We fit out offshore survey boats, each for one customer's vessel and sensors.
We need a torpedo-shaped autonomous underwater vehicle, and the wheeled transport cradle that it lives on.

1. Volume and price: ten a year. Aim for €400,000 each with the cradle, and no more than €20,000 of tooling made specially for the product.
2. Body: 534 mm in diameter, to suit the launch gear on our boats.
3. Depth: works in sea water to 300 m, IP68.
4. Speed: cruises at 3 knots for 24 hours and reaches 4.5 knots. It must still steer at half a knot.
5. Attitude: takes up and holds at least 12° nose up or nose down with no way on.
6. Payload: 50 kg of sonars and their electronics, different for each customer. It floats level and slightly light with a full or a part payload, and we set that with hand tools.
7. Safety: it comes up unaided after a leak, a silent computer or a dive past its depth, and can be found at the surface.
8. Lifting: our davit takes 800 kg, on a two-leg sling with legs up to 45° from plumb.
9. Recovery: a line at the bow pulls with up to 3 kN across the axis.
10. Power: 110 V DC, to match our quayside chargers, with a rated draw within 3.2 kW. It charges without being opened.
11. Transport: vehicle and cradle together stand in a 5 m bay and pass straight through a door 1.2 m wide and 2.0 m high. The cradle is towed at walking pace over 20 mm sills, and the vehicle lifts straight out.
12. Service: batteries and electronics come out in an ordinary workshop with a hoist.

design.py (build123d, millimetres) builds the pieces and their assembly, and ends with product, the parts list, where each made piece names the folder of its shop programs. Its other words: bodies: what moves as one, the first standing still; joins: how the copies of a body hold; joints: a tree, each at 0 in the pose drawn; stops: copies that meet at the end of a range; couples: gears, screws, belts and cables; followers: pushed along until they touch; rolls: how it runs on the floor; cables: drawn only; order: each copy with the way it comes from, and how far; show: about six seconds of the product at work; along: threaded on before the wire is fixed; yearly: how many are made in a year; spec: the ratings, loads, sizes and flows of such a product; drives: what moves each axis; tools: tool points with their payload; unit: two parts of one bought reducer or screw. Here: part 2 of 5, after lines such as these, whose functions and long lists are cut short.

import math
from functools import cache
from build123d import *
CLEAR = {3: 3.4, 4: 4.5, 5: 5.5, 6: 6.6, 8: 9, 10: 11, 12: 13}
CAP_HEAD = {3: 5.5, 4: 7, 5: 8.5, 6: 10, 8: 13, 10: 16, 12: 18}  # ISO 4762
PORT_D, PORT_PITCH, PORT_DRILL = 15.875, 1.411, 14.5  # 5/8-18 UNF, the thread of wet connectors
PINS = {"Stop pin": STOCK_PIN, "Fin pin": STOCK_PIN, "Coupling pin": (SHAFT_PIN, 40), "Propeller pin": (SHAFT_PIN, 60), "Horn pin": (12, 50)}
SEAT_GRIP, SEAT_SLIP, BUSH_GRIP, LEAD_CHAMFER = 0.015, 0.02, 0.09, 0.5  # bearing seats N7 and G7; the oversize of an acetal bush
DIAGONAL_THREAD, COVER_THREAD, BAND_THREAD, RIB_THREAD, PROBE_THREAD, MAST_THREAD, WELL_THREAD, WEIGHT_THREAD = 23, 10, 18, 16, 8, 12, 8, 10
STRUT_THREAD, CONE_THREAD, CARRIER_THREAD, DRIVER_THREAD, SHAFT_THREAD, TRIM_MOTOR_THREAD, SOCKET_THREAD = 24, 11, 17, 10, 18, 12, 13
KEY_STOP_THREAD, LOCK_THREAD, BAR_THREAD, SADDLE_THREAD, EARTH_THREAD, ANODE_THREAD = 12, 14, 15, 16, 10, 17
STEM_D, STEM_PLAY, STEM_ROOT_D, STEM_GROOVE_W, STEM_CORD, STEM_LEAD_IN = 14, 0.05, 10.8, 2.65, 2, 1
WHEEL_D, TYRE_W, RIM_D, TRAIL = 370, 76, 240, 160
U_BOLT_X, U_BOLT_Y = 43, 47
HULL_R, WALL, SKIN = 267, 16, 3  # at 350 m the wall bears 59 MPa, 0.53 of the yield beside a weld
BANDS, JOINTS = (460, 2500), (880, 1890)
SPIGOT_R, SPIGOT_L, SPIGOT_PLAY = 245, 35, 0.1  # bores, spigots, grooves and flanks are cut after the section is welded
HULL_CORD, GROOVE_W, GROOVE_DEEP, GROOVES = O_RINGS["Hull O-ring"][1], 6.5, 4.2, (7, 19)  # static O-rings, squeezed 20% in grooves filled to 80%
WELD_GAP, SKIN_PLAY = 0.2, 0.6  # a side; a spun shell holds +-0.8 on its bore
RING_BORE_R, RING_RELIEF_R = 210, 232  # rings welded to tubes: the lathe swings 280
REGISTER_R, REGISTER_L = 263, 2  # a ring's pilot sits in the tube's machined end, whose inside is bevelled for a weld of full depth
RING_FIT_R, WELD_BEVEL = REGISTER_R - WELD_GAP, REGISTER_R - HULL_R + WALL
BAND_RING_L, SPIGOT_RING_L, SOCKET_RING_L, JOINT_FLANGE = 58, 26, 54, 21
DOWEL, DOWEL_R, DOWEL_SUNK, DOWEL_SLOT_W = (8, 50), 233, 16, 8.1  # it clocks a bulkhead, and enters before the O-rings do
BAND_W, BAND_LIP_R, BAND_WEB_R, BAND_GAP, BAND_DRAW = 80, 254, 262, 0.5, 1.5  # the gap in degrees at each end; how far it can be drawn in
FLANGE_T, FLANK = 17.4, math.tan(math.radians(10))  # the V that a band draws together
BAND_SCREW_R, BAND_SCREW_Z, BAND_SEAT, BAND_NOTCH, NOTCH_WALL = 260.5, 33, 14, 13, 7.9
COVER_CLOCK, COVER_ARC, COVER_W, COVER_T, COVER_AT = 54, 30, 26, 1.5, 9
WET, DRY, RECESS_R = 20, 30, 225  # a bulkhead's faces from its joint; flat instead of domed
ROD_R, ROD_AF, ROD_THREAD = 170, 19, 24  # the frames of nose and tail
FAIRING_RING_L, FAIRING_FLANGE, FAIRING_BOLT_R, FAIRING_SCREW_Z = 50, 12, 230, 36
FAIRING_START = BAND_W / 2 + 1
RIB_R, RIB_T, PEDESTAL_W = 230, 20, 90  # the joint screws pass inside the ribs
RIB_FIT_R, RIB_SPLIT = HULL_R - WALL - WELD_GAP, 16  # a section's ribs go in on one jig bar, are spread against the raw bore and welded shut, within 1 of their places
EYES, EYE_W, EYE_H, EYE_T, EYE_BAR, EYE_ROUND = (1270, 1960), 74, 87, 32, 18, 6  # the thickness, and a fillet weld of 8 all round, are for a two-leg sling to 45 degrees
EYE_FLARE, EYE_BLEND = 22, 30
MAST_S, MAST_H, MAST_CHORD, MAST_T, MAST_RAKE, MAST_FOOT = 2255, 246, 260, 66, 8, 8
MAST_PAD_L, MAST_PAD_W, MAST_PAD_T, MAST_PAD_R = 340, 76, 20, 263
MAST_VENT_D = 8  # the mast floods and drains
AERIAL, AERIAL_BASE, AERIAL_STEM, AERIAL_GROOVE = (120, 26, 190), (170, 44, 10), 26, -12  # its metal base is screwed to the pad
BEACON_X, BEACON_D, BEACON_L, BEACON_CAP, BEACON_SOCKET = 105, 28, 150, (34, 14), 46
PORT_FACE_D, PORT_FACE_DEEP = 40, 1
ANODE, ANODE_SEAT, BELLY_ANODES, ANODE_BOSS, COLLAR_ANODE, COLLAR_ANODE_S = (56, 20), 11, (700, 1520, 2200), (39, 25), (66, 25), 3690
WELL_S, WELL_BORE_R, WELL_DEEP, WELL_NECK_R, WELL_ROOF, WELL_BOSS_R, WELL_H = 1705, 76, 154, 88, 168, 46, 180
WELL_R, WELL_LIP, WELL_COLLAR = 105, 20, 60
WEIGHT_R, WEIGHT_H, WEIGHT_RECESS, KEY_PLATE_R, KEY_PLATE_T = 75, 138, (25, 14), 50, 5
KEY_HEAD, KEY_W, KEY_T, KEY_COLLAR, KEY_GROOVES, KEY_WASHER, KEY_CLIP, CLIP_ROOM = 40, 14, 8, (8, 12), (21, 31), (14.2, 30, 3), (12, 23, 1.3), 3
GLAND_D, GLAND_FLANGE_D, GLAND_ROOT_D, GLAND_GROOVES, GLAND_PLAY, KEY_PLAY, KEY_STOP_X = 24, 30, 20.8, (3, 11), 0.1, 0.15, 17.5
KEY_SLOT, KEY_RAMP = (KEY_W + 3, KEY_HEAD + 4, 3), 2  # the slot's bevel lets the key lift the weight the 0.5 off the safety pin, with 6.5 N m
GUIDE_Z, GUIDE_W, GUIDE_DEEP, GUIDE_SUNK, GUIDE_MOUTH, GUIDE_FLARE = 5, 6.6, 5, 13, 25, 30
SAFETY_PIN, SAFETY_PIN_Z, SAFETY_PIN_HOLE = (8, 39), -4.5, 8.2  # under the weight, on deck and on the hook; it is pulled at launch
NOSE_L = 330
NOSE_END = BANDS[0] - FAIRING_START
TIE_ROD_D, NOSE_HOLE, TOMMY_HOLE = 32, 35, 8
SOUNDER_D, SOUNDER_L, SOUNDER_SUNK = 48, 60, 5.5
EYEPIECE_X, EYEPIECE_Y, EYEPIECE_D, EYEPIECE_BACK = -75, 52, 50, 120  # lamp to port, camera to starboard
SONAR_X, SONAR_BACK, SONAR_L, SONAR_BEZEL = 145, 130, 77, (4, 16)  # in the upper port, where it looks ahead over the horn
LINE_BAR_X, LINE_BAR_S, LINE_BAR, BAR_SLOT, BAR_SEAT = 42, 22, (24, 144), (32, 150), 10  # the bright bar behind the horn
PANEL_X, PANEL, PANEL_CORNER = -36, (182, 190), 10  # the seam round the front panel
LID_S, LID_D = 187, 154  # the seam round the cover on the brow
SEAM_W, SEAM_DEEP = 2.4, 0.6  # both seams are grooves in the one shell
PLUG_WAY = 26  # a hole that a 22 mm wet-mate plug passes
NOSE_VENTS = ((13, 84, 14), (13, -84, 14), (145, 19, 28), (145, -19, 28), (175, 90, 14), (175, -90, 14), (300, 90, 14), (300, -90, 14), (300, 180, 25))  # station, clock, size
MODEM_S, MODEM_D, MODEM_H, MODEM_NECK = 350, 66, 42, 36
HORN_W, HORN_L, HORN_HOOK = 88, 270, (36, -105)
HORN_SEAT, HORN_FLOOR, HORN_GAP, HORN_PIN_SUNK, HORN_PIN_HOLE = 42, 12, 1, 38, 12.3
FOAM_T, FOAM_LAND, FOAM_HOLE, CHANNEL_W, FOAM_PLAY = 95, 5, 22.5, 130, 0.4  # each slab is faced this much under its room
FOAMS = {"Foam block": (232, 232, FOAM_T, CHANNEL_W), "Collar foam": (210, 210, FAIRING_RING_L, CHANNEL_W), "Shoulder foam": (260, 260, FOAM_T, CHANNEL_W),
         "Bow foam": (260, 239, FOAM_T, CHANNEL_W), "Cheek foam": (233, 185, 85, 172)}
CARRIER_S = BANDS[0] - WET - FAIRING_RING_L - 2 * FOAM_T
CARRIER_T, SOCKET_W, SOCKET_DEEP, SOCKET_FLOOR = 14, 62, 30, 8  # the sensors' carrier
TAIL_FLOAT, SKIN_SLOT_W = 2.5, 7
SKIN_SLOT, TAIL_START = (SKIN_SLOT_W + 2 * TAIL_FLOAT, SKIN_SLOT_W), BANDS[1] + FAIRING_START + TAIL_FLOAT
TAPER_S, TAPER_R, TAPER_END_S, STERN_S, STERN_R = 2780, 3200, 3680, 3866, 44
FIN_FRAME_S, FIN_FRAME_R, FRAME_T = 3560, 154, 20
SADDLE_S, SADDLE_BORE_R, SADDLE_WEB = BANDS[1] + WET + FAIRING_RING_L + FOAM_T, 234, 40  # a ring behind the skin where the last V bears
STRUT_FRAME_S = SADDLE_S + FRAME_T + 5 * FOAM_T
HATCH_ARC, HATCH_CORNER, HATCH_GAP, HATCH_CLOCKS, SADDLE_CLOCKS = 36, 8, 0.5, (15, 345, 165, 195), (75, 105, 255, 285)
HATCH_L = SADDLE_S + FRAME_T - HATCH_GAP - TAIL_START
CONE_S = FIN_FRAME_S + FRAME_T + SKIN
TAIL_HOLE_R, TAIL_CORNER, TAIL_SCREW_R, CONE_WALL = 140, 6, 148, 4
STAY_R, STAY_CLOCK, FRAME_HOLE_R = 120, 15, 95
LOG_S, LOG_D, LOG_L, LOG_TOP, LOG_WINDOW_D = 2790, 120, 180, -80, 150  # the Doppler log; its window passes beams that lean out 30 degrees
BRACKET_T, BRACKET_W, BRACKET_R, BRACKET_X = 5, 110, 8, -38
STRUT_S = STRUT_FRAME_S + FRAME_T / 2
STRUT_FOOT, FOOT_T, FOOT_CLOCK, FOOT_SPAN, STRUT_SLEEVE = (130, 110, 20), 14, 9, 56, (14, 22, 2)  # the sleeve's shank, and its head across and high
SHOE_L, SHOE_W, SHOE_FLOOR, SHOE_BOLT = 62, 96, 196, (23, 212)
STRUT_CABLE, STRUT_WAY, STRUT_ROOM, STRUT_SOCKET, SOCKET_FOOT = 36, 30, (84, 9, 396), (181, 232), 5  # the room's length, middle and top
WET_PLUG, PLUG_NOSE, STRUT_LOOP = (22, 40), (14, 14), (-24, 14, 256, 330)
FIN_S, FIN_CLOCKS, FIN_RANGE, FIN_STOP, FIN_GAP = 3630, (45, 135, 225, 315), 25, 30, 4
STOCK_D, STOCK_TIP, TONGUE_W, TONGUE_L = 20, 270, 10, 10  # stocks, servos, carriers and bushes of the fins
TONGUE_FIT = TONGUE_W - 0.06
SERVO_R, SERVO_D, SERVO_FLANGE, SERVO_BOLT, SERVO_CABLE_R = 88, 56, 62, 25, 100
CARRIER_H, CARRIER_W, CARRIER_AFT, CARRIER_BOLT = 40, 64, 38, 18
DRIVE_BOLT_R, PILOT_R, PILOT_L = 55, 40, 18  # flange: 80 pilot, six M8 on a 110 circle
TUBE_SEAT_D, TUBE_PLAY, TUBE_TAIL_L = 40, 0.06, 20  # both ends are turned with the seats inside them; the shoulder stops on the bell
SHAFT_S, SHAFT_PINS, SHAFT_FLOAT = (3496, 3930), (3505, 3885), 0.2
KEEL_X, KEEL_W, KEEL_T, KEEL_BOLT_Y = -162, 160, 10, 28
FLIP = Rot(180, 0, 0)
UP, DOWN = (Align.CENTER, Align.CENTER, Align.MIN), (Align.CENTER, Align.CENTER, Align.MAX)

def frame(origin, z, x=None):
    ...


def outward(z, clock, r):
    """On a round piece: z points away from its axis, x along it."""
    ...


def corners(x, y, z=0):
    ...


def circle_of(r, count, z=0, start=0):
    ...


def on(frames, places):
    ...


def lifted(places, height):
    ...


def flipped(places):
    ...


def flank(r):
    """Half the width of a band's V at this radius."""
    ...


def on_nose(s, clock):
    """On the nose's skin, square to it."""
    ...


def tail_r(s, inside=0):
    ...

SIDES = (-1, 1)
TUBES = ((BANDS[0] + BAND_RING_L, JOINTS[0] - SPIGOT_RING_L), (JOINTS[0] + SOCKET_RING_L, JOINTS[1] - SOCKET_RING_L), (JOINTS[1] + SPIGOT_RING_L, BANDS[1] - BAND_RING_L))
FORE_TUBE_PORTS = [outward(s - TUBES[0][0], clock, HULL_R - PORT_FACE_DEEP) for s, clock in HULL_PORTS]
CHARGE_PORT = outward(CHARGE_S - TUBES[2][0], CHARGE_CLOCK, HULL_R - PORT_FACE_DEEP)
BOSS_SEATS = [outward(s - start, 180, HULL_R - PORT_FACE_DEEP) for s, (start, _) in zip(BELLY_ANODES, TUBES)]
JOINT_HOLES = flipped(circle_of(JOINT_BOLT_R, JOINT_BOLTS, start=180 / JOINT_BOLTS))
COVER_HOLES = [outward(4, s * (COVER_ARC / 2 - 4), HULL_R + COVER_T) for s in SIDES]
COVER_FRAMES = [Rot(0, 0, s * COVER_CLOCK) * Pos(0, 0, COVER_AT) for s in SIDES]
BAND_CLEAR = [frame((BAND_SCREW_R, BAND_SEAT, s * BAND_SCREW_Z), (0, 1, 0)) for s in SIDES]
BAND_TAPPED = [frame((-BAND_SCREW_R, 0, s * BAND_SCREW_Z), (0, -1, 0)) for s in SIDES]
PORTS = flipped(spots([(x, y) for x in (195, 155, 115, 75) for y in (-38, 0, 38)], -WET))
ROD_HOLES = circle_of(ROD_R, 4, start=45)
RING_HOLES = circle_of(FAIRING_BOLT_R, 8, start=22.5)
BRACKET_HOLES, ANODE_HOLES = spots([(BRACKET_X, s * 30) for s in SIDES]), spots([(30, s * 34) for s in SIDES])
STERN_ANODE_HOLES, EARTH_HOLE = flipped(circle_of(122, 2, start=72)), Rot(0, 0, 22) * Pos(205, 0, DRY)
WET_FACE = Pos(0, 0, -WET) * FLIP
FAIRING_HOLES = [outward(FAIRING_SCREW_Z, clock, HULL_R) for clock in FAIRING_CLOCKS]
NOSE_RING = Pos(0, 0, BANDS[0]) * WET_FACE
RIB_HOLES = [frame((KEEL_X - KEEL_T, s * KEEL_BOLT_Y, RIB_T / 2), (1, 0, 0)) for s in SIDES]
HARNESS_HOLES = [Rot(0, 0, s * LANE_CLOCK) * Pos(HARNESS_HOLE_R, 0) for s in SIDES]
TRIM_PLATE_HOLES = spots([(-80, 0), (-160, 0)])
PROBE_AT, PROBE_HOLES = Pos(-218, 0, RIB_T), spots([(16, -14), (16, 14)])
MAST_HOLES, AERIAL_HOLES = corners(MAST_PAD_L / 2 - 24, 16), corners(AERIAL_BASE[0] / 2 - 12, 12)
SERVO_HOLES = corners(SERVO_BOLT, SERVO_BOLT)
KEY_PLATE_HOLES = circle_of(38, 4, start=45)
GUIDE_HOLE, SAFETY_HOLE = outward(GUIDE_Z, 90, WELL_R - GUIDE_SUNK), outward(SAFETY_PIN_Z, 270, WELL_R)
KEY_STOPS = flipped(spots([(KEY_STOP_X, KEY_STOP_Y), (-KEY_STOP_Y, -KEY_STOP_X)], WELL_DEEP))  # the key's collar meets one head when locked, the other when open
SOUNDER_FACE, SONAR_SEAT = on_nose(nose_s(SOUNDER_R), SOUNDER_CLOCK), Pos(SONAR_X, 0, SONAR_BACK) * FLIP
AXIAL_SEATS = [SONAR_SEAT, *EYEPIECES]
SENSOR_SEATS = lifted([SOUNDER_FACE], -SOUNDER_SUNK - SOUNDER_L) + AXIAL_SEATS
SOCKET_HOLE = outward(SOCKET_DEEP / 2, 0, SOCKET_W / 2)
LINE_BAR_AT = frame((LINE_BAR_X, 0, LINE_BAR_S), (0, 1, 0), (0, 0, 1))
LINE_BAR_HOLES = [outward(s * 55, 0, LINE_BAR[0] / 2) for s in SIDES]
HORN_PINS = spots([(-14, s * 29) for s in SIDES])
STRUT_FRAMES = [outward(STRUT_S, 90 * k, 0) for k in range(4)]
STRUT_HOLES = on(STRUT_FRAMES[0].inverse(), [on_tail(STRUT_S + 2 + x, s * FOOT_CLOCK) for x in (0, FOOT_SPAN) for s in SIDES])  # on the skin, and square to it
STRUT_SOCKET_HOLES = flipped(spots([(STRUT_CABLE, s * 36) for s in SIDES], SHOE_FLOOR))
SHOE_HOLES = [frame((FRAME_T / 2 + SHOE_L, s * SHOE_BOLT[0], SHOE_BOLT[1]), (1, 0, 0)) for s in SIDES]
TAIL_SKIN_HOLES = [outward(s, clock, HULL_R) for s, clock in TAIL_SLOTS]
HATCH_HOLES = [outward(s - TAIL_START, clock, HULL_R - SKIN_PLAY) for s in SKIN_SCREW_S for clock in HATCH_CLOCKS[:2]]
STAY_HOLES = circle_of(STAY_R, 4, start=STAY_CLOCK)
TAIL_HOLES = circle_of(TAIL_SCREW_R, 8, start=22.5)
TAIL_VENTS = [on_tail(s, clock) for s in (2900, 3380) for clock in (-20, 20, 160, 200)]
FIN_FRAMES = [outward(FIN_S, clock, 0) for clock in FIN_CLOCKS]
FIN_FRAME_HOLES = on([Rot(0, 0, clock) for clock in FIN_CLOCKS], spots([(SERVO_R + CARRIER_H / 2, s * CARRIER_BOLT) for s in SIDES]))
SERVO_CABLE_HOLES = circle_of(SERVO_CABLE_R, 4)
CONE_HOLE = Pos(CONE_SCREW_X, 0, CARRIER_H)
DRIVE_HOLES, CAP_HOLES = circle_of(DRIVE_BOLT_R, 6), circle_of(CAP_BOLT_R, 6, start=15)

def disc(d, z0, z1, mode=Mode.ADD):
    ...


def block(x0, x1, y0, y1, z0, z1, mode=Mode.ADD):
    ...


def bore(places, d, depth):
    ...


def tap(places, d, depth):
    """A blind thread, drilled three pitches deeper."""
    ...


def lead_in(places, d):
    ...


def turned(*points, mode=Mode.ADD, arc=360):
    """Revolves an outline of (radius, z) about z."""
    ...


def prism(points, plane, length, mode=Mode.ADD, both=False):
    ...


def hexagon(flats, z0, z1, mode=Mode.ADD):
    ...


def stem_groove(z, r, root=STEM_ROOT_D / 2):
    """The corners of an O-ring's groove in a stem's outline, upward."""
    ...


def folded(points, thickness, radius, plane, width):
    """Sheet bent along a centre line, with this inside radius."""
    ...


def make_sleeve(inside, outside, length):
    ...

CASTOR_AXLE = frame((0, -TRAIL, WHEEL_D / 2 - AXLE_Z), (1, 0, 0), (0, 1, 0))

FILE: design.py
def make_castor_plate():
    with BuildPart() as plate:
        with BuildSketch():
            RectangleRounded(132, 150, 10)
        extrude(amount=-10)
        turned((0, -10), (48, -10), (48, -40), (20, -40), (20, -52), (30, -52), (30, -56), (0, -56))
        bore(corners(U_BOLT_X, U_BOLT_Y), CLEAR[10], 10)
    return plate.part


def make_castor_fork():
    _, y, z = CASTOR_AXLE.position
    with BuildPart() as fork:
        turned((20.1, -40.1), (60, -40.1), (60, -51.9), (20.1, -51.9))
        for side in SIDES:
            with BuildSketch(Plane.YZ.offset(side * 51)):
                with Locations((y, z)):
                    Circle(22)
                Polygon((-72, -43), (48, -43), (48, -68), (-72, -56), align=None)
                make_hull()
            extrude(amount=4, both=True)
        with Locations(CASTOR_AXLE):
            Cylinder(10, 126)
            with Locations((0, 0, -60), (0, 0, 60)):
                Cylinder(16, 10)
    return fork.part


def make_castor_brake():
    with BuildPart() as pedal:
        folded([(-64, -46), (-230, -46), (-290, -95), (-310, -150)], 5, 20, Plane.YZ, 50)
        block(-47, 47, -72, -61, -50, -44)
    return pedal.part


def make_wheel():
    rim = RIM_D / 2
    with BuildPart() as wheel:
        turned((10.05, -46.5), (26, -46.5), (30, -9), (rim - 18, -9), (rim - 10, -30), (rim, -30), (rim, 30), (rim - 10, 30), (rim - 18, 9), (30, 9), (26, 46.5), (10.05, 46.5))
        with BuildSketch():
            with PolarLocations(0, 5):
                Polygon((42, -13), (84, -42), (99, 0), (84, 42), (42, 13), align=None)
        extrude(amount=10, both=True, mode=Mode.SUBTRACT)
        with PolarLocations(68, 5, start_angle=36):
            Box(84, 8, 40)
    return wheel.part


def make_tyre():
    r, half, rim = WHEEL_D / 2, TYRE_W / 2, RIM_D / 2
    side = [(rim, 30), (rim + 14, half), (r - 20, half), (r - 6, half - 7), (r, half - 22)]
    with BuildPart() as tyre:
        turned(*side, *[(x, -z) for x, z in side[::-1]])
        for way in SIDES:
            with Locations(*circle_of(r, 24, way * (half - 12), 3.75 * (2 + way))):
                Box(26, 11, 36, mode=Mode.SUBTRACT)
    return tyre.part


# ================================================================ pressure hull
def hull_tube(section):
    start, end = TUBES[section]
    mouth = [(HULL_R - WALL, REGISTER_L + WELD_BEVEL), (REGISTER_R, REGISTER_L), (REGISTER_R, 0), (HULL_R, 0)]
    turned(*mouth, *[(r, end - start - z) for r, z in mouth[::-1]])
    spot_faces([BOSS_SEATS[section]])


def spot_faces(places):
    bore(lifted(places, PORT_FACE_DEEP), PORT_FACE_D, PORT_FACE_DEEP)


def cut_ports(places):
    spot_faces(places)
    bore(places, PORT_D, 2 * WALL)


def make_fore_tube():
    with BuildPart() as tube:
        hull_tube(0)
        cut_ports(FORE_TUBE_PORTS)
    return tube.part


WELL_HOLE = outward(WELL_S - TUBES[1][0], 180, HULL_R)
MAST_HOLE = outward(MAST_S - TUBES[2][0], 0, HULL_R)


def make_middle_tube():
    with BuildPart() as tube:
        hull_tube(1)
        bore([WELL_HOLE], 2 * (WELL_R + WELD_GAP), 3 * WALL)
    return tube.part


def make_aft_tube():
    with BuildPart() as tube:
        hull_tube(2)
        with BuildSketch(Plane(MAST_HOLE)):
            SlotOverall(MAST_PAD_L + 2 * WELD_GAP, MAST_PAD_W + 2 * WELD_GAP)
        extrude(amount=MAST_PAD_R - HULL_R, mode=Mode.SUBTRACT)
        bore([MAST_HOLE], MAST_BORE, 2 * WALL)
        cut_ports([CHARGE_PORT])
    return tube.part


LEAD_IN = (6, 2)  # 18 degrees; the mouth is 1.8 wider than the O-rings
SOCKET = [(SPIGOT_R + LEAD_IN[1], 0), (SPIGOT_R, LEAD_IN[0])]
GROOVE_R, PLUG_R = SPIGOT_R - GROOVE_DEEP, SPIGOT_R - SPIGOT_PLAY
SPIGOT = [(PLUG_R, 0), *[p for z in GROOVES for p in ((PLUG_R, z), (GROOVE_R, z), (GROOVE_R, z + GROOVE_W), (PLUG_R, z + GROOVE_W))], (PLUG_R, SPIGOT_L - 1), (PLUG_R - 1, SPIGOT_L)]
FLANGE_R, NECK_R, NECK_END = BAND_WEB_R - BAND_DRAW, BAND_LIP_R - BAND_DRAW, BAND_W / 2 + 0.5


DOWEL_HOLE = Pos(DOWEL_R, 0, SPIGOT_L)


def make_band_ring():
    end = BAND_RING_L + REGISTER_L
    with BuildPart() as ring:
        turned(*SOCKET, (SPIGOT_R, SPIGOT_L + 2), (RIB_R, SPIGOT_L + 2), (RIB_R, end), (RING_FIT_R, end), (RING_FIT_R, BAND_RING_L), (HULL_R, BAND_RING_L),
               (HULL_R, NECK_END), (NECK_R, NECK_END), (NECK_R, flank(NECK_R)), (FLANGE_R, flank(FLANGE_R)), (FLANGE_R, 0))
        extrude(dowel_slot(), end, mode=Mode.SUBTRACT)
    return ring.part


def dowel_slot():
    with BuildSketch() as slot:
        with Locations((RIB_R, 0)):
            SlotCenterToCenter(2 * (DOWEL_R + 1 - RIB_R), DOWEL_SLOT_W)
    return slot.sketch


JOINT_SEATS = lifted(JOINT_HOLES, JOINT_FLANGE - SPIGOT_L)


def make_spigot_ring():
    back, seat = SPIGOT_RING_L + REGISTER_L, SPIGOT_L - JOINT_FLANGE
    with BuildPart() as ring:
        turned((RING_RELIEF_R, -back), (RING_FIT_R, -back), (RING_FIT_R, -SPIGOT_RING_L), (HULL_R, -SPIGOT_RING_L), (HULL_R, 0), *SPIGOT,
               (RING_BORE_R, SPIGOT_L), (RING_BORE_R, seat), (RING_RELIEF_R, seat))
        bore(JOINT_SEATS, CLEAR[8], JOINT_FLANGE)
    return ring.part


COVER_TAPS = on(COVER_FRAMES, lifted(COVER_HOLES, -COVER_T))


def make_socket_ring():
    end = SOCKET_RING_L + REGISTER_L
    with BuildPart() as ring:
        turned(*SOCKET, (SPIGOT_R, SPIGOT_L), (RING_BORE_R, SPIGOT_L), (RING_BORE_R, end), (RING_FIT_R, end), (RING_FIT_R, SOCKET_RING_L), (HULL_R, SOCKET_RING_L), (HULL_R, 0))
        bore(lifted(JOINT_HOLES, -SPIGOT_L), 8, JOINT_FLANGE)
        tap(COVER_TAPS, 4, COVER_THREAD)
    return ring.part


def make_joint_cover():
    with BuildPart() as cover:
        with BuildSketch(Plane.XZ.rotated((0, 0, -COVER_ARC / 2))):
            with Locations((HULL_R + COVER_T / 2, 0)):
                Rectangle(COVER_T, COVER_W)
        revolve(axis=Axis.Z, revolution_arc=COVER_ARC)
        bore(COVER_HOLES, CLEAR[4], 2 * COVER_T)
    return cover.part


def rib_outline():
    with BuildSketch() as outline:
        Circle(RIB_FIT_R)
        Circle(RIB_R, mode=Mode.SUBTRACT)
        with Locations((KEEL_X - KEEL_T, 0)):
            Rectangle(65, PEDESTAL_W, align=(Align.MAX, Align.CENTER))
        fillet(outline.vertices().filter_by(lambda v: abs(v.Y) > 1 and v.X < KEEL_X - 2 * KEEL_T), 10)
        Rectangle(HULL_R, RIB_SPLIT, align=(Align.MIN, Align.CENTER), mode=Mode.SUBTRACT)
    return outline.sketch


def make_rib():
    with BuildPart() as rib:
        extrude(rib_outline(), RIB_T)
        tap(RIB_HOLES, 6, RIB_THREAD)
        tap(on(PROBE_AT, PROBE_HOLES), 3, PROBE_THREAD)
        bore(lifted(HARNESS_HOLES, RIB_T), 4, RIB_T)
    return rib.part


BULKHEAD_TAPS = [(RING_HOLES + ANODE_HOLES, 8, ANODE_THREAD), (ROD_HOLES + TRIM_PLATE_HOLES, 10, 18), ([Pos()], 12, 20)]


def make_bulkhead():
    with BuildPart() as bulkhead:
        turned((0, -WET), (NECK_R, -WET), (NECK_R, -flank(NECK_R)), (FLANGE_R, -flank(FLANGE_R)), (FLANGE_R, 0), *SPIGOT, (RECESS_R, SPIGOT_L), (RECESS_R, DRY), (0, DRY))
        bore(PORTS, PORT_D, WET + DRY)
        for places, d, depth in BULKHEAD_TAPS:
            tap(on(WET_FACE, places), d, depth)
        bore([DOWEL_HOLE], DOWEL[0] - SEAT_GRIP, DOWEL_SUNK)
        tap([EARTH_HOLE], 4, EARTH_THREAD)
    return bulkhead.part


BAND_SECTION = [(HULL_R, -BAND_W / 2), (HULL_R, BAND_W / 2), (BAND_LIP_R, BAND_W / 2), (BAND_LIP_R, flank(BAND_LIP_R)), (BAND_WEB_R, FLANGE_T),
                (BAND_WEB_R, -FLANGE_T), (BAND_LIP_R, -flank(BAND_LIP_R)), (BAND_LIP_R, -BAND_W / 2)]


def make_band_half():
    """Half of a V-band; its screws pass one end of each half and thread into the other."""
    with BuildPart() as band:
        with BuildSketch(Plane.XZ.rotated((0, 0, BAND_GAP))):
            Polygon(*BAND_SECTION, align=None)
        revolve(axis=Axis.Z, revolution_arc=180 - 2 * BAND_GAP)
        for side in SIDES:
            with BuildSketch(Plane.XY.offset(side * BAND_W / 2)):
                with Locations((BAND_SCREW_R - NOTCH_WALL, BAND_SEAT)):
                    RectangleRounded(40, 90, 3, align=Align.MIN)
            extrude(amount=-side * BAND_NOTCH, mode=Mode.SUBTRACT)
        bore(BAND_CLEAR, CLEAR[5], BAND_SEAT)
        tap(BAND_TAPPED, 5, BAND_THREAD)
    return band.part


FAIRING_FIT_R, FAIRING_BORE_R, FAIRING_FLANGE_R = HULL_R - SKIN - SKIN_PLAY, 248, 215


def make_fairing_ring():
    step = FAIRING_START - WET
    with BuildPart() as ring:
        turned((FAIRING_FLANGE_R, 0), (NECK_R, 0), (NECK_R, step), (FAIRING_FIT_R, step), (FAIRING_FIT_R, FAIRING_RING_L - 1), (FAIRING_FIT_R - 1, FAIRING_RING_L),
               (FAIRING_BORE_R, FAIRING_RING_L), (FAIRING_BORE_R, FAIRING_FLANGE), (FAIRING_FLANGE_R, FAIRING_FLANGE))
        bore(lifted(RING_HOLES, FAIRING_FLANGE), CLEAR[8], FAIRING_FLANGE)
        bore(FAIRING_HOLES, 6, 22)
    return ring.part


def make_lifting_eye():
    """An arch that flares into a saddle foot; x points away from the hull."""
    with BuildPart() as eye:
        with BuildSketch() as outline:
            with Locations((EYE_H - 100, 0)):
                SlotOverall(200, EYE_W)
            flare = [(EYE_FLARE, EYE_W / 2), (-EYE_FLARE / 2, EYE_W / 2 + EYE_FLARE)]
            Polygon(*flare, *[(x, -y) for x, y in flare[::-1]], align=None)
            fillet(outline.vertices().filter_by(lambda v: abs(v.X - EYE_FLARE) < 0.01), EYE_BLEND)
            with Locations((-HULL_R, 0)):
                Circle(HULL_R, mode=Mode.SUBTRACT)
            fillet(outline.vertices().filter_by(lambda v: v.X < 0), EYE_ROUND + 1)
            with Locations((EYE_H / 2 - 2, 0)):
                SlotOverall(EYE_H - 2 * EYE_BAR + 4, EYE_W - 2 * EYE_BAR, mode=Mode.SUBTRACT)
        extrude(amount=EYE_T / 2, both=True)
        fillet(eye.edges().filter_by(Plane.XY), EYE_ROUND)
    return eye.part


MAST_SEAL, RELEASE_SEAL = (28, 3), (36, 3)  # O-ring bore and cord
MAST_BORE, MAST_GROOVE = 16, (13.5, 17.7, 2.3)  # the groove's radii and depth


def make_mast_pad():
    inner, outer, deep = MAST_GROOVE
    with BuildPart() as pad:
        with BuildSketch():
            SlotOverall(MAST_PAD_L, MAST_PAD_W)
        extrude(amount=-MAST_PAD_T)
        turned((0, 0), (STEM_D / 2 + STEM_LEAD_IN, 0), (STEM_D / 2, -STEM_LEAD_IN), (STEM_D / 2, -MAST_PAD_T), (0, -MAST_PAD_T), mode=Mode.SUBTRACT)
        turned((inner, 0), (outer, 0), (outer, -deep), (inner, -deep), mode=Mode.SUBTRACT)
        tap(MAST_HOLES + AERIAL_HOLES, 6, MAST_THREAD)
    return pad.part


def blade(z, chord, thick, x=0):
    with BuildSketch(Plane.XY.offset(z)) as section:
        with Locations((x, 0)):
            RectangleRounded(chord, thick, thick / 2 - 3)
    return section.sketch


BEACON_AT, BEACON_HOLE, BEACON_WALL = Pos(BEACON_X, 0, MAST_H), outward(-BEACON_SOCKET / 2, 0, BEACON_D / 2), 11


def make_mast():
    """A flooded fairing over the aerial, with a socket for the beacon; no seal depends on it."""
    with BuildPart() as room:
        loft([blade(20, MAST_CHORD - 10, MAST_T - 10), blade(MAST_H - 8, MAST_CHORD - 10, MAST_T - 14, MAST_RAKE)])
        block(BEACON_X - BEACON_D / 2 - 5, MAST_CHORD, -MAST_T, MAST_T, MAST_H - BEACON_SOCKET, MAST_H, Mode.SUBTRACT)
    with BuildPart() as mast:
        loft([blade(0, MAST_CHORD, MAST_T), blade(MAST_H, MAST_CHORD, MAST_T - 4, MAST_RAKE)])
        fillet(mast.edges().group_by(Axis.Z)[-1], 8)
        with BuildSketch():
            SlotOverall(MAST_PAD_L, MAST_PAD_W)
        extrude(amount=MAST_FOOT)
        add(room.part, mode=Mode.SUBTRACT)
        with BuildSketch():
            RectangleRounded(AERIAL_BASE[0] + 2, AERIAL_BASE[1] + 2, 8)
        extrude(amount=21, mode=Mode.SUBTRACT)
        bore(lifted(MAST_HOLES, MAST_FOOT), CLEAR[6], MAST_FOOT)
        bore([outward(20 + MAST_VENT_D / 2 + 1, 0, MAST_CHORD / 2 + 2), Pos(40 - MAST_CHORD / 2, 0, MAST_H)], MAST_VENT_D, 12)
        bore([BEACON_AT], BEACON_D + 0.4, BEACON_SOCKET)
        seat = lifted([BEACON_AT * BEACON_HOLE], BEACON_WALL)
        bore(seat, CLEAR[5], BEACON_WALL + 1)
        bore(lifted(seat, 10), 10.6, 10)
    return mast.part


def make_aerial():
    """Two seals close the hull here: one under the base, and one round the stem."""
    length, width, high = AERIAL_BASE
    r = (STEM_D - STEM_PLAY) / 2
    with BuildPart() as aerial:
        with BuildSketch():
            RectangleRounded(length, width, 8)
        extrude(amount=high)
        Box(*AERIAL, align=UP)
        turned((0, -AERIAL_STEM), (r - 1, -AERIAL_STEM), (r, 1 - AERIAL_STEM), *stem_groove(AERIAL_GROOVE, r), (r, 0), (0, 0))
        bore(lifted(AERIAL_HOLES, high), CLEAR[6], high)
    return aerial.part


def make_beacon():
    with BuildPart() as beacon:
        disc(BEACON_CAP[0], 0, BEACON_CAP[1])
        fillet(beacon.edges().sort_by(Axis.Z)[-1], 10)
        disc(BEACON_D, -BEACON_L, 0)
        bore([BEACON_HOLE], 5, 10)
    return beacon.part


PINGER, PINGER_STUD = (25, 70), 16


def make_pinger():
    with BuildPart() as pinger:
        disc(PINGER[0], 0, PINGER[1])
        fillet(pinger.edges().sort_by(Axis.Z)[-1], 4)
        disc(12, -PINGER_STUD, 0)
    return pinger.part


def make_connector():
    with BuildPart() as connector:
        turned((0, -44), (6.5, -44), (6.5, -20), (PORT_D / 2, -20), (PORT_D / 2, 0), (11, 0), (11, 40), (6, 52), (0, 52))
        hexagon(25, 0, 10)
    return connector.part


def make_port_fitting(d, height):
    """A plug, valve or sensor that screws into a 5/8-18 port, on its own seal."""
    with BuildPart() as fitting:
        turned((0, -16), (PORT_D / 2, -16), (PORT_D / 2, 0), (d / 2, 0), (d / 2, height * 0.6), (d / 2 - height * 0.4, height), (0, height))
        hexagon(6, height - 3, height, Mode.SUBTRACT)
    return fitting.part


def make_anode():
    r, high = ANODE[0] / 2, ANODE[1]
    with BuildPart() as anode:
        turned((CLEAR[8] / 2, 0), (r, 0), (r - 4, high), (9, high), (9, ANODE_SEAT), (CLEAR[8] / 2, ANODE_SEAT))
    return anode.part


BOSS_TOP = Pos(0, 0, ANODE_BOSS[1])


def make_anode_boss():
    with BuildPart() as boss:
        disc(ANODE_BOSS[0], 0, ANODE_BOSS[1])
        tap([BOSS_TOP], 8, ANODE_THREAD)
    return boss.part


# ================================================================ drop weight
def make_well():
    seat, washer, floor = GLAND_D / 2, KEY_WASHER[1] / 2 + 0.25, WELL_H - KEY_WASHER[2]
    with BuildPart() as well:
        turned((WELL_BORE_R + 3, -WELL_LIP), (WELL_R - 3, -WELL_LIP), (WELL_R, 3 - WELL_LIP), (WELL_R, WELL_COLLAR), (WELL_NECK_R, WELL_COLLAR + WELL_R - WELL_NECK_R),
               (WELL_NECK_R, WELL_ROOF - 1), (WELL_NECK_R - 1, WELL_ROOF), (WELL_BOSS_R, WELL_ROOF), (WELL_BOSS_R, WELL_H), (washer, WELL_H), (washer, floor), (seat, floor),
               (seat, WELL_DEEP + STEM_LEAD_IN), (seat + STEM_LEAD_IN, WELL_DEEP), (WELL_BORE_R, WELL_DEEP), (WELL_BORE_R, 3 - WELL_LIP))
        tap(lifted(SERVO_HOLES, WELL_H), 4, WELL_THREAD)
        tap(KEY_STOPS, 8, KEY_STOP_THREAD)
        bore([GUIDE_HOLE], 6, WELL_R - WELL_BORE_R)
        bore(lifted([GUIDE_HOLE], GUIDE_SUNK), CAP_HEAD[6] + 1, GUIDE_SUNK)
        bore([SAFETY_HOLE], SAFETY_PIN_HOLE, WELL_R - WELL_BORE_R + 1)
    return well.part


HANDLE_THREAD = (12, 24)  # in the weight's underside, for the handle that loads it


def make_weight():
    r, deep = WEIGHT_RECESS
    flank_line = [(GUIDE_W / 2, 0), (GUIDE_W / 2, WEIGHT_H - GUIDE_FLARE), (GUIDE_MOUTH / 2, WEIGHT_H)]
    with BuildPart() as weight:
        turned((0, 0), (WEIGHT_R - 2, 0), (WEIGHT_R, 2), (WEIGHT_R, WEIGHT_H - 2), (WEIGHT_R - 2, WEIGHT_H), (r, WEIGHT_H), (r, WEIGHT_H - deep), (0, WEIGHT_H - deep))
        prism(flank_line + [(-x, z) for x, z in flank_line[::-1]], Plane.XZ.offset(-WEIGHT_R), GUIDE_DEEP, Mode.SUBTRACT)
        tap(lifted(KEY_PLATE_HOLES, WEIGHT_H), 5, WEIGHT_THREAD)
        tap([FLIP], *HANDLE_THREAD)
    return weight.part


def make_key_plate():
    with BuildPart() as plate:
        with BuildSketch():
            Circle(KEY_PLATE_R)
            RectangleRounded(*KEY_SLOT, mode=Mode.SUBTRACT)
        extrude(amount=KEY_PLATE_T)
        chamfer(plate.faces().sort_by(Axis.Z)[0].inner_wires()[0].edges(), KEY_RAMP)
        bore(lifted(KEY_PLATE_HOLES, KEY_PLATE_T), CLEAR[5], KEY_PLATE_T)
    return plate.part


KEY_L = WELL_H - WEIGHT_H


def cut_flats(width, z0, z1):
    for side in SIDES:
        with Locations((0, side * width / 2, z0)):
            Box(50, 25, z1 - z0, align=(Align.CENTER, Align.MIN if side > 0 else Align.MAX, Align.MIN), mode=Mode.SUBTRACT)


KEY_TOP, CLIP_Z, CLIP_GROOVE_W = KEY_L + CLIP_ROOM + TONGUE_L, KEY_L + SHAFT_FLOAT, KEY_CLIP[2] + 0.05  # DIN 6799


def make_release_key():
    """Two O-rings seal it in its gland. The sea presses its collar on the gland's flange, and in air the weight hangs on its clip and washer: the actuator only turns it."""
    r, head, (low, high), groove = (STEM_D - KEY_PLAY) / 2, KEY_HEAD / 2, KEY_COLLAR, KEY_CLIP[0]
    with BuildPart() as key:
        turned((0, -KEY_T), (head, -KEY_T), (head, 0), (r, 0), (r, low), (head, low), (head, high), (r, high), *[p for z in KEY_GROOVES for p in stem_groove(z, r)],
               (r, CLIP_Z), (groove / 2, CLIP_Z), (groove / 2, CLIP_Z + CLIP_GROOVE_W), (r, CLIP_Z + CLIP_GROOVE_W), (r, KEY_TOP - LEAD_CHAMFER), (r - LEAD_CHAMFER, KEY_TOP), (0, KEY_TOP))
        cut_flats(KEY_W, -KEY_T, high)
        cut_flats(TONGUE_FIT, KEY_TOP - TONGUE_L, KEY_TOP)
    return key.part


GLAND_FLANGE, GLAND_L = WELL_DEEP - WEIGHT_H - KEY_COLLAR[1], WELL_H - WELL_DEEP - KEY_WASHER[2] - 0.5


def make_key_gland():
    r, inside, flange = (GLAND_D - GLAND_PLAY) / 2, STEM_D / 2, GLAND_FLANGE_D / 2
    with BuildPart() as gland:
        turned((inside + LEAD_CHAMFER, -GLAND_FLANGE), (flange, -GLAND_FLANGE), (flange, 0), (r, 0), *[p for z in GLAND_GROOVES for p in stem_groove(z, r, GLAND_ROOT_D / 2)],
               (r, GLAND_L - LEAD_CHAMFER), (r - LEAD_CHAMFER, GLAND_L), (inside, GLAND_L), (inside, STEM_LEAD_IN - GLAND_FLANGE))
    return gland.part


def make_key_washer():
    return make_sleeve(*KEY_WASHER)


def make_safety_pin():
    """Its locking balls are left undrawn"""
    r, length = SAFETY_PIN[0] / 2 - 0.03, SAFETY_PIN[1]
    with BuildPart() as pin:
        turned((0, -length), (r - 1, -length), (r, 1 - length), (r, 0), (7, 0), (7, 14), (13, 20), (13, 26), (4, 26), (4, 31), (0, 31))
    return pin.part


def make_servo_case(flange_holes):
    with BuildPart() as case:
        disc(SERVO_D, -56, 0)
        with BuildSketch():
            RectangleRounded(SERVO_FLANGE, SERVO_FLANGE, 5)
        extrude(amount=-6)
        turned((0, 0), (13.05, 0), (13.05, -24), (15, -24), (15, -28), (0, -28), mode=Mode.SUBTRACT)
        turned((17.5, 0), (21.7, 0), (21.7, -2.3), (17.5, -2.3), mode=Mode.SUBTRACT)
        bore(SERVO_HOLES, flange_holes, 6)
    return case.part


def make_servo_output(sunk=0):
    with BuildPart() as output:
        turned((0, -sunk - 0.2), (13, -sunk - 0.2), (13, -24.05), (14.9, -24.05), (14.9, -27.95), (0, -27.95))
        block(-10.1, 10.1, -TONGUE_W / 2, TONGUE_W / 2, -sunk - TONGUE_L - 0.5, 0, Mode.SUBTRACT)
    return output.part


# ================================================================ nose
def nose_body(inside=0, mode=Mode.ADD):
    with BuildSketch(Plane.XZ) as outline:
        with Locations((0, NOSE_L)):
            Ellipse(HULL_R - inside, NOSE_L - inside)
        with Locations((0, NOSE_L)):
            Rectangle(HULL_R, NOSE_L, align=(Align.MIN, Align.MAX), mode=Mode.INTERSECT)
            Rectangle(HULL_R - inside, NOSE_END - NOSE_L, align=Align.MIN)
    revolve(outline.sketch, Axis.Z, mode=mode)

NOSE_DRILLINGS = [(on(NOSE_RING, FAIRING_HOLES), CLEAR[6]), ([outward(MODEM_S, 0, HULL_R)], MODEM_NECK + 1), (flipped(HORN_PINS), HORN_PIN_HOLE)]
NOSE_OPENINGS = [([SOUNDER_FACE], SOUNDER_D + 2), *[([on_nose(s, clock)], d) for s, clock, d in NOSE_VENTS]]


def make_nose_fairing():
    with BuildPart() as seams:
        with BuildSketch():
            with Locations((PANEL_X, 0)):
                for grow, mode in ((SEAM_W, Mode.ADD), (-SEAM_W, Mode.SUBTRACT)):
                    RectangleRounded(PANEL[0] + grow, PANEL[1] + grow, PANEL_CORNER + grow / 2, mode=mode)
        extrude(amount=NOSE_L / 3)
        with BuildSketch(Plane(outward(LID_S, 0, HULL_R))):
            Circle((LID_D + SEAM_W) / 2)
            Circle((LID_D - SEAM_W) / 2, mode=Mode.SUBTRACT)
        extrude(amount=-HULL_R / 3)
        nose_body(SEAM_DEEP, Mode.SUBTRACT)
    with BuildPart() as fairing:
        nose_body()
        nose_body(SKIN, Mode.SUBTRACT)
        add(seams.part, mode=Mode.SUBTRACT)
        disc(NOSE_HOLE, -1, 10, Mode.SUBTRACT)
        bore(lifted(AXIAL_SEATS, EYEPIECE_BACK), EYEPIECE_D + 2, 90)
        with BuildSketch():
            with Locations((LINE_BAR_X, 0)):
                RectangleRounded(*BAR_SLOT, 8)
        extrude(amount=40, mode=Mode.SUBTRACT)
        for places, d in NOSE_DRILLINGS + NOSE_OPENINGS:
            bore(lifted(places, 1), d, 10)
    return fairing.part


def make_horn():
    """The recovery horn: a flat head on an arched neck."""
    side = [(74, -HORN_L), (74, -80), (20, -14), (20, 20), (-44, 20), (-44, -6), (-58, -22), (-58, -56), (10, -72), HORN_HOOK, (14, -145), (22, -HORN_L)]
    seat, pin_d = TIE_ROD_D / 2 + 0.2, PINS["Horn pin"][0]
    with BuildPart() as horn:
        with BuildSketch(Plane.XZ) as outline:
            Polygon(*side, align=None)
            fillet(outline.vertices().filter_by(lambda v: v.Y < -30), 18)
        extrude(amount=HORN_W / 2, both=True)
        fillet(horn.edges().filter_by(Plane.XZ).filter_by(lambda e: e.center().Z < 19), 10)
        nose_body(-HORN_GAP, Mode.SUBTRACT)
        turned((0, -HORN_SEAT), (seat, -HORN_SEAT), (seat, -2), (seat + 4, 2), (0, 2), mode=Mode.SUBTRACT)
        disc(CLEAR[12], -HORN_SEAT - HORN_FLOOR, 0, Mode.SUBTRACT)
        disc(25, -90, -HORN_SEAT - HORN_FLOOR, Mode.SUBTRACT)
        bore(lifted(HORN_PINS, 5), pin_d, HORN_PIN_SUNK + 5)
        with Locations(*lifted(HORN_PINS, -HORN_PIN_SUNK)):
            Cone(0, pin_d / 2, 0.3 * pin_d, align=DOWN, mode=Mode.SUBTRACT)  # the drill's point
    return horn.part


def rod(length):
    with BuildPart() as bar:
        hexagon(ROD_AF, 0, length)
        tap([FLIP, Pos(0, 0, length)], 10, ROD_THREAD)
    return bar.part


NOSE_ROD_L, SADDLE_ROD_L, TAIL_ROD_L = BANDS[0] - WET - CARRIER_S, SADDLE_S - BANDS[1] - WET, STRUT_FRAME_S - SADDLE_S - FRAME_T
STAY_L, TIE_ROD_L = FIN_FRAME_S - STRUT_FRAME_S - FRAME_T, BANDS[0] - WET + HORN_SEAT


def make_nose_rod():
    return rod(NOSE_ROD_L)


def make_saddle_rod():
    return rod(SADDLE_ROD_L)


def make_tail_rod():
    return rod(TAIL_ROD_L)


def make_stay():
    return rod(STAY_L)


TOMMY_AT = outward(TIE_ROD_L / 4, 0, TIE_ROD_D / 2)  # for the bar that screws it home


def make_tie_rod():
    with BuildPart() as bar:
        disc(TIE_ROD_D, 0, TIE_ROD_L)
        tap([FLIP, Pos(0, 0, TIE_ROD_L)], 12, ROD_THREAD)
        bore([TOMMY_AT], TOMMY_HOLE, TIE_ROD_D)
    return bar.part


def foam(base, top, room, channel):
    thick = room - FOAM_PLAY
    with BuildPart() as slab:
        turned((0, 0), (base, 0), (base, FOAM_LAND), (top, thick), (0, thick))
        block(20 - base, base - 20, channel / 2, HULL_R, 0, thick, Mode.INTERSECT)
        bore(lifted(ROD_HOLES[:2], thick), FOAM_HOLE, thick)
    return slab.part


def make_foam_block():
    return foam(*FOAMS["Foam block"])


def make_collar_foam():
    return foam(*FOAMS["Collar foam"])


def make_shoulder_foam():
    return foam(*FOAMS["Shoulder foam"])


def make_bow_foam():
    return foam(*FOAMS["Bow foam"])


def make_cheek_foam():
    return foam(*FOAMS["Cheek foam"])


BAR_SEATS = on(LINE_BAR_AT, lifted(LINE_BAR_HOLES, BAR_SEAT))


def make_sensor_carrier():
    """A plate on the four nose rods, with a socket for each sensor and two posts for the bar. It has the vehicle's own coordinates."""
    front, half, bar = CARRIER_S - CARRIER_T, SOCKET_W / 2, LINE_BAR[0]
    with BuildPart() as carrier:
        with BuildSketch(Plane.XY.offset(front)):
            with Locations(*ROD_HOLES, *corners(165, half - 6)):
                Circle(16)
            make_hull()
        extrude(amount=CARRIER_T)
        with Locations(*lifted(SENSOR_SEATS, -SOCKET_FLOOR)):
            Box(SOCKET_W, SOCKET_W, SOCKET_FLOOR + SOCKET_DEEP, align=UP)
        for x, y, back in (seat.position for seat in AXIAL_SEATS):
            block(x - half, x + half, y - half, y + half, back, front)
        for x, y, _ in (seat.position for seat in BAR_SEATS):
            block(x - bar / 2 - 1, x + bar / 2 + 1, y - bar / 2, y + bar / 2, LINE_BAR_S + bar / 4, front)
        with Locations(LINE_BAR_AT):
            Cylinder(bar / 2, LINE_BAR[1], mode=Mode.SUBTRACT)
        block(-150, 112, -18, 18, front - 0.01, CARRIER_S + 10, Mode.SUBTRACT)
        bore(lifted(SENSOR_SEATS[:1], SOCKET_DEEP), SOUNDER_D + 0.4, SOCKET_DEEP)
        bore(lifted(AXIAL_SEATS, SOCKET_DEEP), EYEPIECE_D + 0.4, SOCKET_DEEP)
        bore(SENSOR_SEATS[:1], PLUG_WAY, 30)
        bore(AXIAL_SEATS, PLUG_WAY, 90)
        bore(on(SENSOR_SEATS, [SOCKET_HOLE]), CLEAR[6], 10)
        bore(lifted(ROD_HOLES, CARRIER_S), CLEAR[10], CARRIER_T)
        bore(BAR_SEATS, CLEAR[6], 2 * BAR_SEAT)
        bore(lifted(BAR_SEATS, CARRIER_S), 16, CARRIER_S)
    return carrier.part


SENSOR_HOLE = outward(SOCKET_DEEP / 2, 0, EYEPIECE_D / 2)


def make_sounder():
    with BuildPart() as sounder:
        disc(SOUNDER_D, 0, SOUNDER_L)
        fillet(sounder.edges().sort_by(Axis.Z)[-1], 2)
        bore([SENSOR_HOLE], 6, 13)
    return sounder.part


LAMP_L = EYEPIECE_BACK - 8


def make_lamp():
    r = EYEPIECE_D / 2
    with BuildPart() as lamp:
        turned((0, 0), (r, 0), (r, LAMP_L), (r - 4, LAMP_L), (r - 6, LAMP_L - 3), (13, LAMP_L - 3), (12, LAMP_L - 1), (0, LAMP_L - 1))
        bore([SENSOR_HOLE], 6, 13)
    return lamp.part


def make_camera():
    with BuildPart() as camera:
        disc(EYEPIECE_D, 0, EYEPIECE_BACK)
        fillet(camera.edges().sort_by(Axis.Z)[-1], 22)
        bore([SENSOR_HOLE], 6, 13)
    return camera.part


def make_sonar():
    with BuildPart() as sonar:
        disc(EYEPIECE_D - 2 * SONAR_BEZEL[0], 0, SONAR_L)
        fillet(sonar.edges().sort_by(Axis.Z)[-1], SONAR_BEZEL[1] - 1)
        disc(EYEPIECE_D, 0, SONAR_L - SONAR_BEZEL[1])
        bore([SENSOR_HOLE], 6, 13)
    return sonar.part


def make_line_bar():
    with BuildPart() as bar:
        Cylinder(LINE_BAR[0] / 2, LINE_BAR[1], rotation=(0, 0, 180))
        tap(LINE_BAR_HOLES, 6, BAR_THREAD)
    return bar.part


def make_modem():
    with BuildPart() as modem:
        disc(MODEM_D, -4, MODEM_H)
        fillet(modem.edges().sort_by(Axis.Z)[-1], 4)
        with Locations(Pos(0, 0, -HULL_R) * Rot(0, 90, 0)):
            Cylinder(HULL_R, 2 * MODEM_D, mode=Mode.SUBTRACT)
        disc(MODEM_NECK, -22, 1)
    return modem.part


def make_modem_nut():
    with BuildPart() as nut:
        hexagon(46, 0, 10)
        disc(MODEM_NECK, 0, 10, Mode.SUBTRACT)
    return nut.part


# ================================================================ tail
def tail_outline(end, inside=0, corner=0):
    """The tail from the band to this station, this far inside the skin."""
    middle = (TAPER_S + end) / 2
    with BuildSketch(Plane.XZ) as outline:
        with BuildLine():
            Polyline((tail_r(end, inside), end), (0, end), (0, TAIL_START), (HULL_R - inside, TAIL_START), (HULL_R - inside, TAPER_S))
            ThreePointArc((HULL_R - inside, TAPER_S), (tail_r(middle, inside), middle), (tail_r(end, inside), end))
        make_face()
        if corner:
            fillet(outline.vertices().group_by(Axis.Y)[-1].sort_by(Axis.X)[-1], corner)
    return outline.sketch


def tail_body(end, inside=0, corner=0, mode=Mode.ADD):
    revolve(tail_outline(end, inside, corner), Axis.Z, mode=mode)


TAIL_DRILLINGS = [(lifted(TAIL_HOLES, CONE_S), CLEAR[5]), (on(STRUT_FRAMES, STRUT_HOLES), CLEAR[10]),
                  (on(STRUT_FRAMES, [Pos(STRUT_CABLE, 0, tail_r(STRUT_S + STRUT_CABLE))]), STRUT_WAY)]
TAIL_OPENINGS = [(TAIL_VENTS, 16)]
LOG_WINDOW = outward(LOG_S, 180, HULL_R)
HATCH_NOTCH = (2 * (HATCH_L + HATCH_GAP + TAIL_FLOAT), 2 * (HULL_R * math.sin(math.radians(HATCH_ARC / 2)) + HATCH_GAP), HATCH_CORNER)  # about the fairing's front edge


def make_tail_fairing():
    with BuildPart() as fairing:
        tail_body(CONE_S, 0, TAIL_CORNER + SKIN)
        tail_body(CONE_S - SKIN, SKIN, TAIL_CORNER, Mode.SUBTRACT)
        disc(2 * TAIL_HOLE_R, CONE_S - 2 * SKIN, CONE_S, Mode.SUBTRACT)
        bore([LOG_WINDOW], LOG_WINDOW_D, 20)
        with BuildSketch(Plane(outward(TAIL_START, 0, 0))):
            RectangleRounded(*HATCH_NOTCH)
        extrude(amount=HULL_R + 1, both=True, mode=Mode.SUBTRACT)
        for places, d in TAIL_DRILLINGS + TAIL_OPENINGS:
            bore(lifted(places, SKIN), d, 3 * SKIN)
        with BuildSketch(*[Plane(place) for place in TAIL_SKIN_HOLES]):
            SlotOverall(*SKIN_SLOT)
        extrude(amount=-2 * SKIN, mode=Mode.SUBTRACT)
    return fairing.part


def make_hatch():
    with BuildPart() as hatch:
        with BuildSketch(Plane.XZ.rotated((0, 0, -HATCH_ARC / 2))):
            with Locations((FAIRING_FIT_R, 0)):
                Rectangle(SKIN, HATCH_L, align=Align.MIN)
        revolve(axis=Axis.Z, revolution_arc=HATCH_ARC)
        fillet(hatch.edges().sort_by(SortBy.LENGTH)[:4], HATCH_CORNER)
        bore(HATCH_HOLES, CLEAR[6], 2 * SKIN)
    return hatch.part


SADDLE_TAPS = [outward(FRAME_T / 2, clock, FAIRING_FIT_R) for clock in HATCH_CLOCKS + SADDLE_CLOCKS]


def saddle_outline():
    """A ring with a lug for each rod, and a web across it for the log."""
    with BuildSketch() as outline:
        Circle(FAIRING_FIT_R)
        Circle(SADDLE_BORE_R, mode=Mode.SUBTRACT)
        with Locations(*on(ROD_HOLES, [Pos((SADDLE_BORE_R - ROD_R) / 2, 0)])):
            SlotCenterToCenter(SADDLE_BORE_R - ROD_R, SADDLE_WEB)
        with Locations((BRACKET_X, 0)):
            Rectangle(SADDLE_WEB, 2 * SADDLE_BORE_R)
        fillet(outline.vertices().filter_by(lambda v: abs(v.Y) > 1 and abs(math.hypot(v.X, v.Y) - SADDLE_BORE_R) < 0.01), 10)
    return outline.sketch


def make_saddle_frame():
    with BuildPart() as saddle:
        extrude(saddle_outline(), FRAME_T)
        bore(lifted(ROD_HOLES, FRAME_T), CLEAR[10], FRAME_T)
        bore(lifted(BRACKET_HOLES, FRAME_T), 8, FRAME_T)
        tap(SADDLE_TAPS, 6, SADDLE_THREAD)
    return saddle.part


def stern_body(start, inside=0, mode=Mode.ADD):
    """The stern from this station on, this far inside the skin."""
    middle = (start + TAPER_END_S) / 2
    with BuildSketch(Plane.XZ) as outline:
        with BuildLine():
            taper = ThreePointArc(*[(tail_r(s, inside), s) for s in (start, middle, TAPER_END_S)])
            run = TangentArc(taper @ 1, (STERN_R - 1.17 * inside, STERN_S), tangent=taper % 1)
            Polyline(run @ 1, (0, STERN_S), (0, start), taper @ 0)
        make_face()
    return revolve(outline.sketch, Axis.Z, mode=mode)


def make_tail_cone():
    top, hub = SERVO_R + CARRIER_H, TUBE_SEAT_D / 2 + 0.5
    with BuildPart() as room:
        stern_body(CONE_S - 1, CONE_WALL)
        turned((hub, STERN_S - 12), (hub + 120, STERN_S - 132), (hub + 120, STERN_S + 1), (hub, STERN_S + 1), mode=Mode.SUBTRACT)
        with Locations(*on(FIN_FRAMES, [Pos(CONE_S - FIN_S - 2, 0, top)])):
            Box(110, 38, 40, align=(Align.MIN, Align.CENTER, Align.MIN), mode=Mode.SUBTRACT)
    with BuildPart() as cone:
        stern_body(CONE_S)
        add(room.part, mode=Mode.SUBTRACT)
        with BuildSketch(*[Plane(f * Pos(0, 0, top - 1)) for f in FIN_FRAMES]):  # slots that pass the stocks
            with Locations((-40, 0)):
                SlotCenterToCenter(80, STOCK_D + 2)
        extrude(amount=50, mode=Mode.SUBTRACT)
        seats = on(FIN_FRAMES, [Pos(0, 0, SERVO_R + 7) * CONE_HOLE])
        bore(seats, CLEAR[5], 8)
        bore(lifted(seats, 20), 10.6, 20)
    return cone.part


FRAME_EDGE = [(tail_r(STRUT_FRAME_S + z, SKIN) - SKIN_PLAY, z) for z in (0, FRAME_T)]
STRUT_SEATS = [outward(FRAME_T / 2, 90 * k, 0) for k in range(4)]
STRUT_TAPS = on(STRUT_SEATS, lifted(STRUT_HOLES[:2], -SKIN))
FRAME_WINDOWS, FRAME_WINDOW_D = circle_of(172, 4, start=25) + circle_of(172, 4, start=65), 60
SHOE_FRAME_TAPS = on(STRUT_SEATS, lifted(SHOE_HOLES, -SHOE_L))


def make_strut_frame():
    with BuildPart() as plate:
        turned((FRAME_HOLE_R, 0), *FRAME_EDGE, (FRAME_HOLE_R, FRAME_T))
        bore(lifted(ROD_HOLES, FRAME_T), CLEAR[10], FRAME_T)
        bore(lifted(STAY_HOLES, FRAME_T), 10, FRAME_T)
        bore(lifted(FRAME_WINDOWS, FRAME_T), FRAME_WINDOW_D, FRAME_T)
        tap(STRUT_TAPS, 8, STRUT_THREAD)
        bore(SHOE_FRAME_TAPS, 8, FRAME_T)
    return plate.part


SHOE_EDGE = [(tail_r(STRUT_FRAME_S + z, SKIN) - SKIN_PLAY, z) for z in (FRAME_T, FRAME_T + SHOE_L)]
SHOE_TAPS = [(on(STRUT_SEATS[0], lifted(STRUT_HOLES[2:], -SKIN)), 8, STRUT_THREAD), (on(STRUT_SEATS[0], STRUT_SOCKET_HOLES), 5, SOCKET_THREAD)]
SHOE_BORES = [(on(STRUT_SEATS[0], SHOE_HOLES), CLEAR[8], SHOE_L), (on(STRUT_SEATS[0], [Pos(STRUT_CABLE, 0, SHOE_FLOOR) * FLIP]), WET_PLUG[0] + 1, SHOE_EDGE[0][0] - SHOE_FLOOR)]


def make_strut_shoe():
    """It backs the skin under a strut's foot. It has the strut frame's coordinates."""
    with BuildPart() as shoe:
        block(SHOE_FLOOR, HULL_R, -SHOE_W / 2, SHOE_W / 2, FRAME_T, FRAME_T + SHOE_L)
        turned((0, FRAME_T), *SHOE_EDGE, (0, FRAME_T + SHOE_L), mode=Mode.INTERSECT)
        for holes in SHOE_BORES:
            bore(*holes)
        for holes in SHOE_TAPS:
            tap(*holes)
    return shoe.part


def make_strut_sleeve():
    shank, head, high = STRUT_SLEEVE
    with BuildPart() as sleeve:
        turned((CLEAR[8] / 2, 0), (shank / 2, 0), (shank / 2, FOOT_T), (head / 2, FOOT_T), (head / 2, FOOT_T + high), (CLEAR[8] / 2, FOOT_T + high))
    return sleeve.part


def make_strut_socket():
    with BuildPart() as wet_socket:
        with BuildSketch(Plane.XY.offset(SHOE_FLOOR)):
            with Locations((STRUT_CABLE, 0)):
                SlotOverall(88, 26, rotation=90)
        extrude(amount=-SOCKET_FOOT)
        with Locations((STRUT_CABLE, 0)):
            disc(WET_PLUG[0], *STRUT_SOCKET)
        bore([Pos(STRUT_CABLE, 0, STRUT_SOCKET[1])], *PLUG_NOSE)
        bore(lifted(STRUT_SOCKET_HOLES, SOCKET_FOOT), CLEAR[5], SOCKET_FOOT)
    return wet_socket.part


def make_thruster_plug():
    (d, length), nose, sunk = WET_PLUG, PLUG_NOSE[0] / 2 + 0.02, PLUG_NOSE[1] - 0.5
    with BuildPart() as plug:
        turned((0, -sunk), (nose - 1, -sunk), (nose, 1 - sunk), (nose, 0), (d / 2, 0), (d / 2, length - 10), (5, length), (0, length))
    return plug.part


FIN_FRAME_BORES = [(DRIVE_HOLES + FIN_FRAME_HOLES, CLEAR[8]), (STAY_HOLES, CLEAR[10]), (SERVO_CABLE_HOLES, PLUG_WAY)]


def make_fin_frame():
    with BuildPart() as plate:
        turned((PILOT_R, 0), (FIN_FRAME_R, 0), (FIN_FRAME_R, FRAME_T), (PILOT_R, FRAME_T))
        lead_in([FLIP], 2 * PILOT_R)
        for places, d in [*FIN_FRAME_BORES, (TAIL_HOLES, 5)]:
            bore(lifted(places, FRAME_T), d, FRAME_T)
        bore(STERN_ANODE_HOLES, 8, FRAME_T)
    return plate.part


LOG_REACH = LOG_S - SADDLE_S - FRAME_T
LOG_HOLES, LOG_LEAD_HOLE = corners(30, 30), PLUG_WAY
BRACKET_LINE = [(-22, BRACKET_T / 2), (LOG_TOP + BRACKET_T / 2, BRACKET_T / 2), (LOG_TOP + BRACKET_T / 2, LOG_REACH + 50)]
LOG_SEAT = frame((LOG_TOP, 0, LOG_REACH), (1, 0, 0), (0, 0, 1))


def make_log_bracket():
    with BuildPart() as bracket:
        folded(BRACKET_LINE, BRACKET_T, BRACKET_R, Plane.XZ, BRACKET_W)
        bore(lifted(BRACKET_HOLES, BRACKET_T), CLEAR[8], BRACKET_T)
        bore(on(LOG_SEAT, lifted(LOG_HOLES, BRACKET_T)), CLEAR[6], BRACKET_T)
        bore(lifted([LOG_SEAT], BRACKET_T), LOG_LEAD_HOLE, BRACKET_T)
    return bracket.part


def make_doppler_log():
    with BuildPart() as log:
        turned((0, 0), (LOG_D / 2, 0), (LOG_D / 2, 12 - LOG_L), (25, -LOG_L), (0, -LOG_L))
        bore(LOG_HOLES, 6, 17)
    return log.part
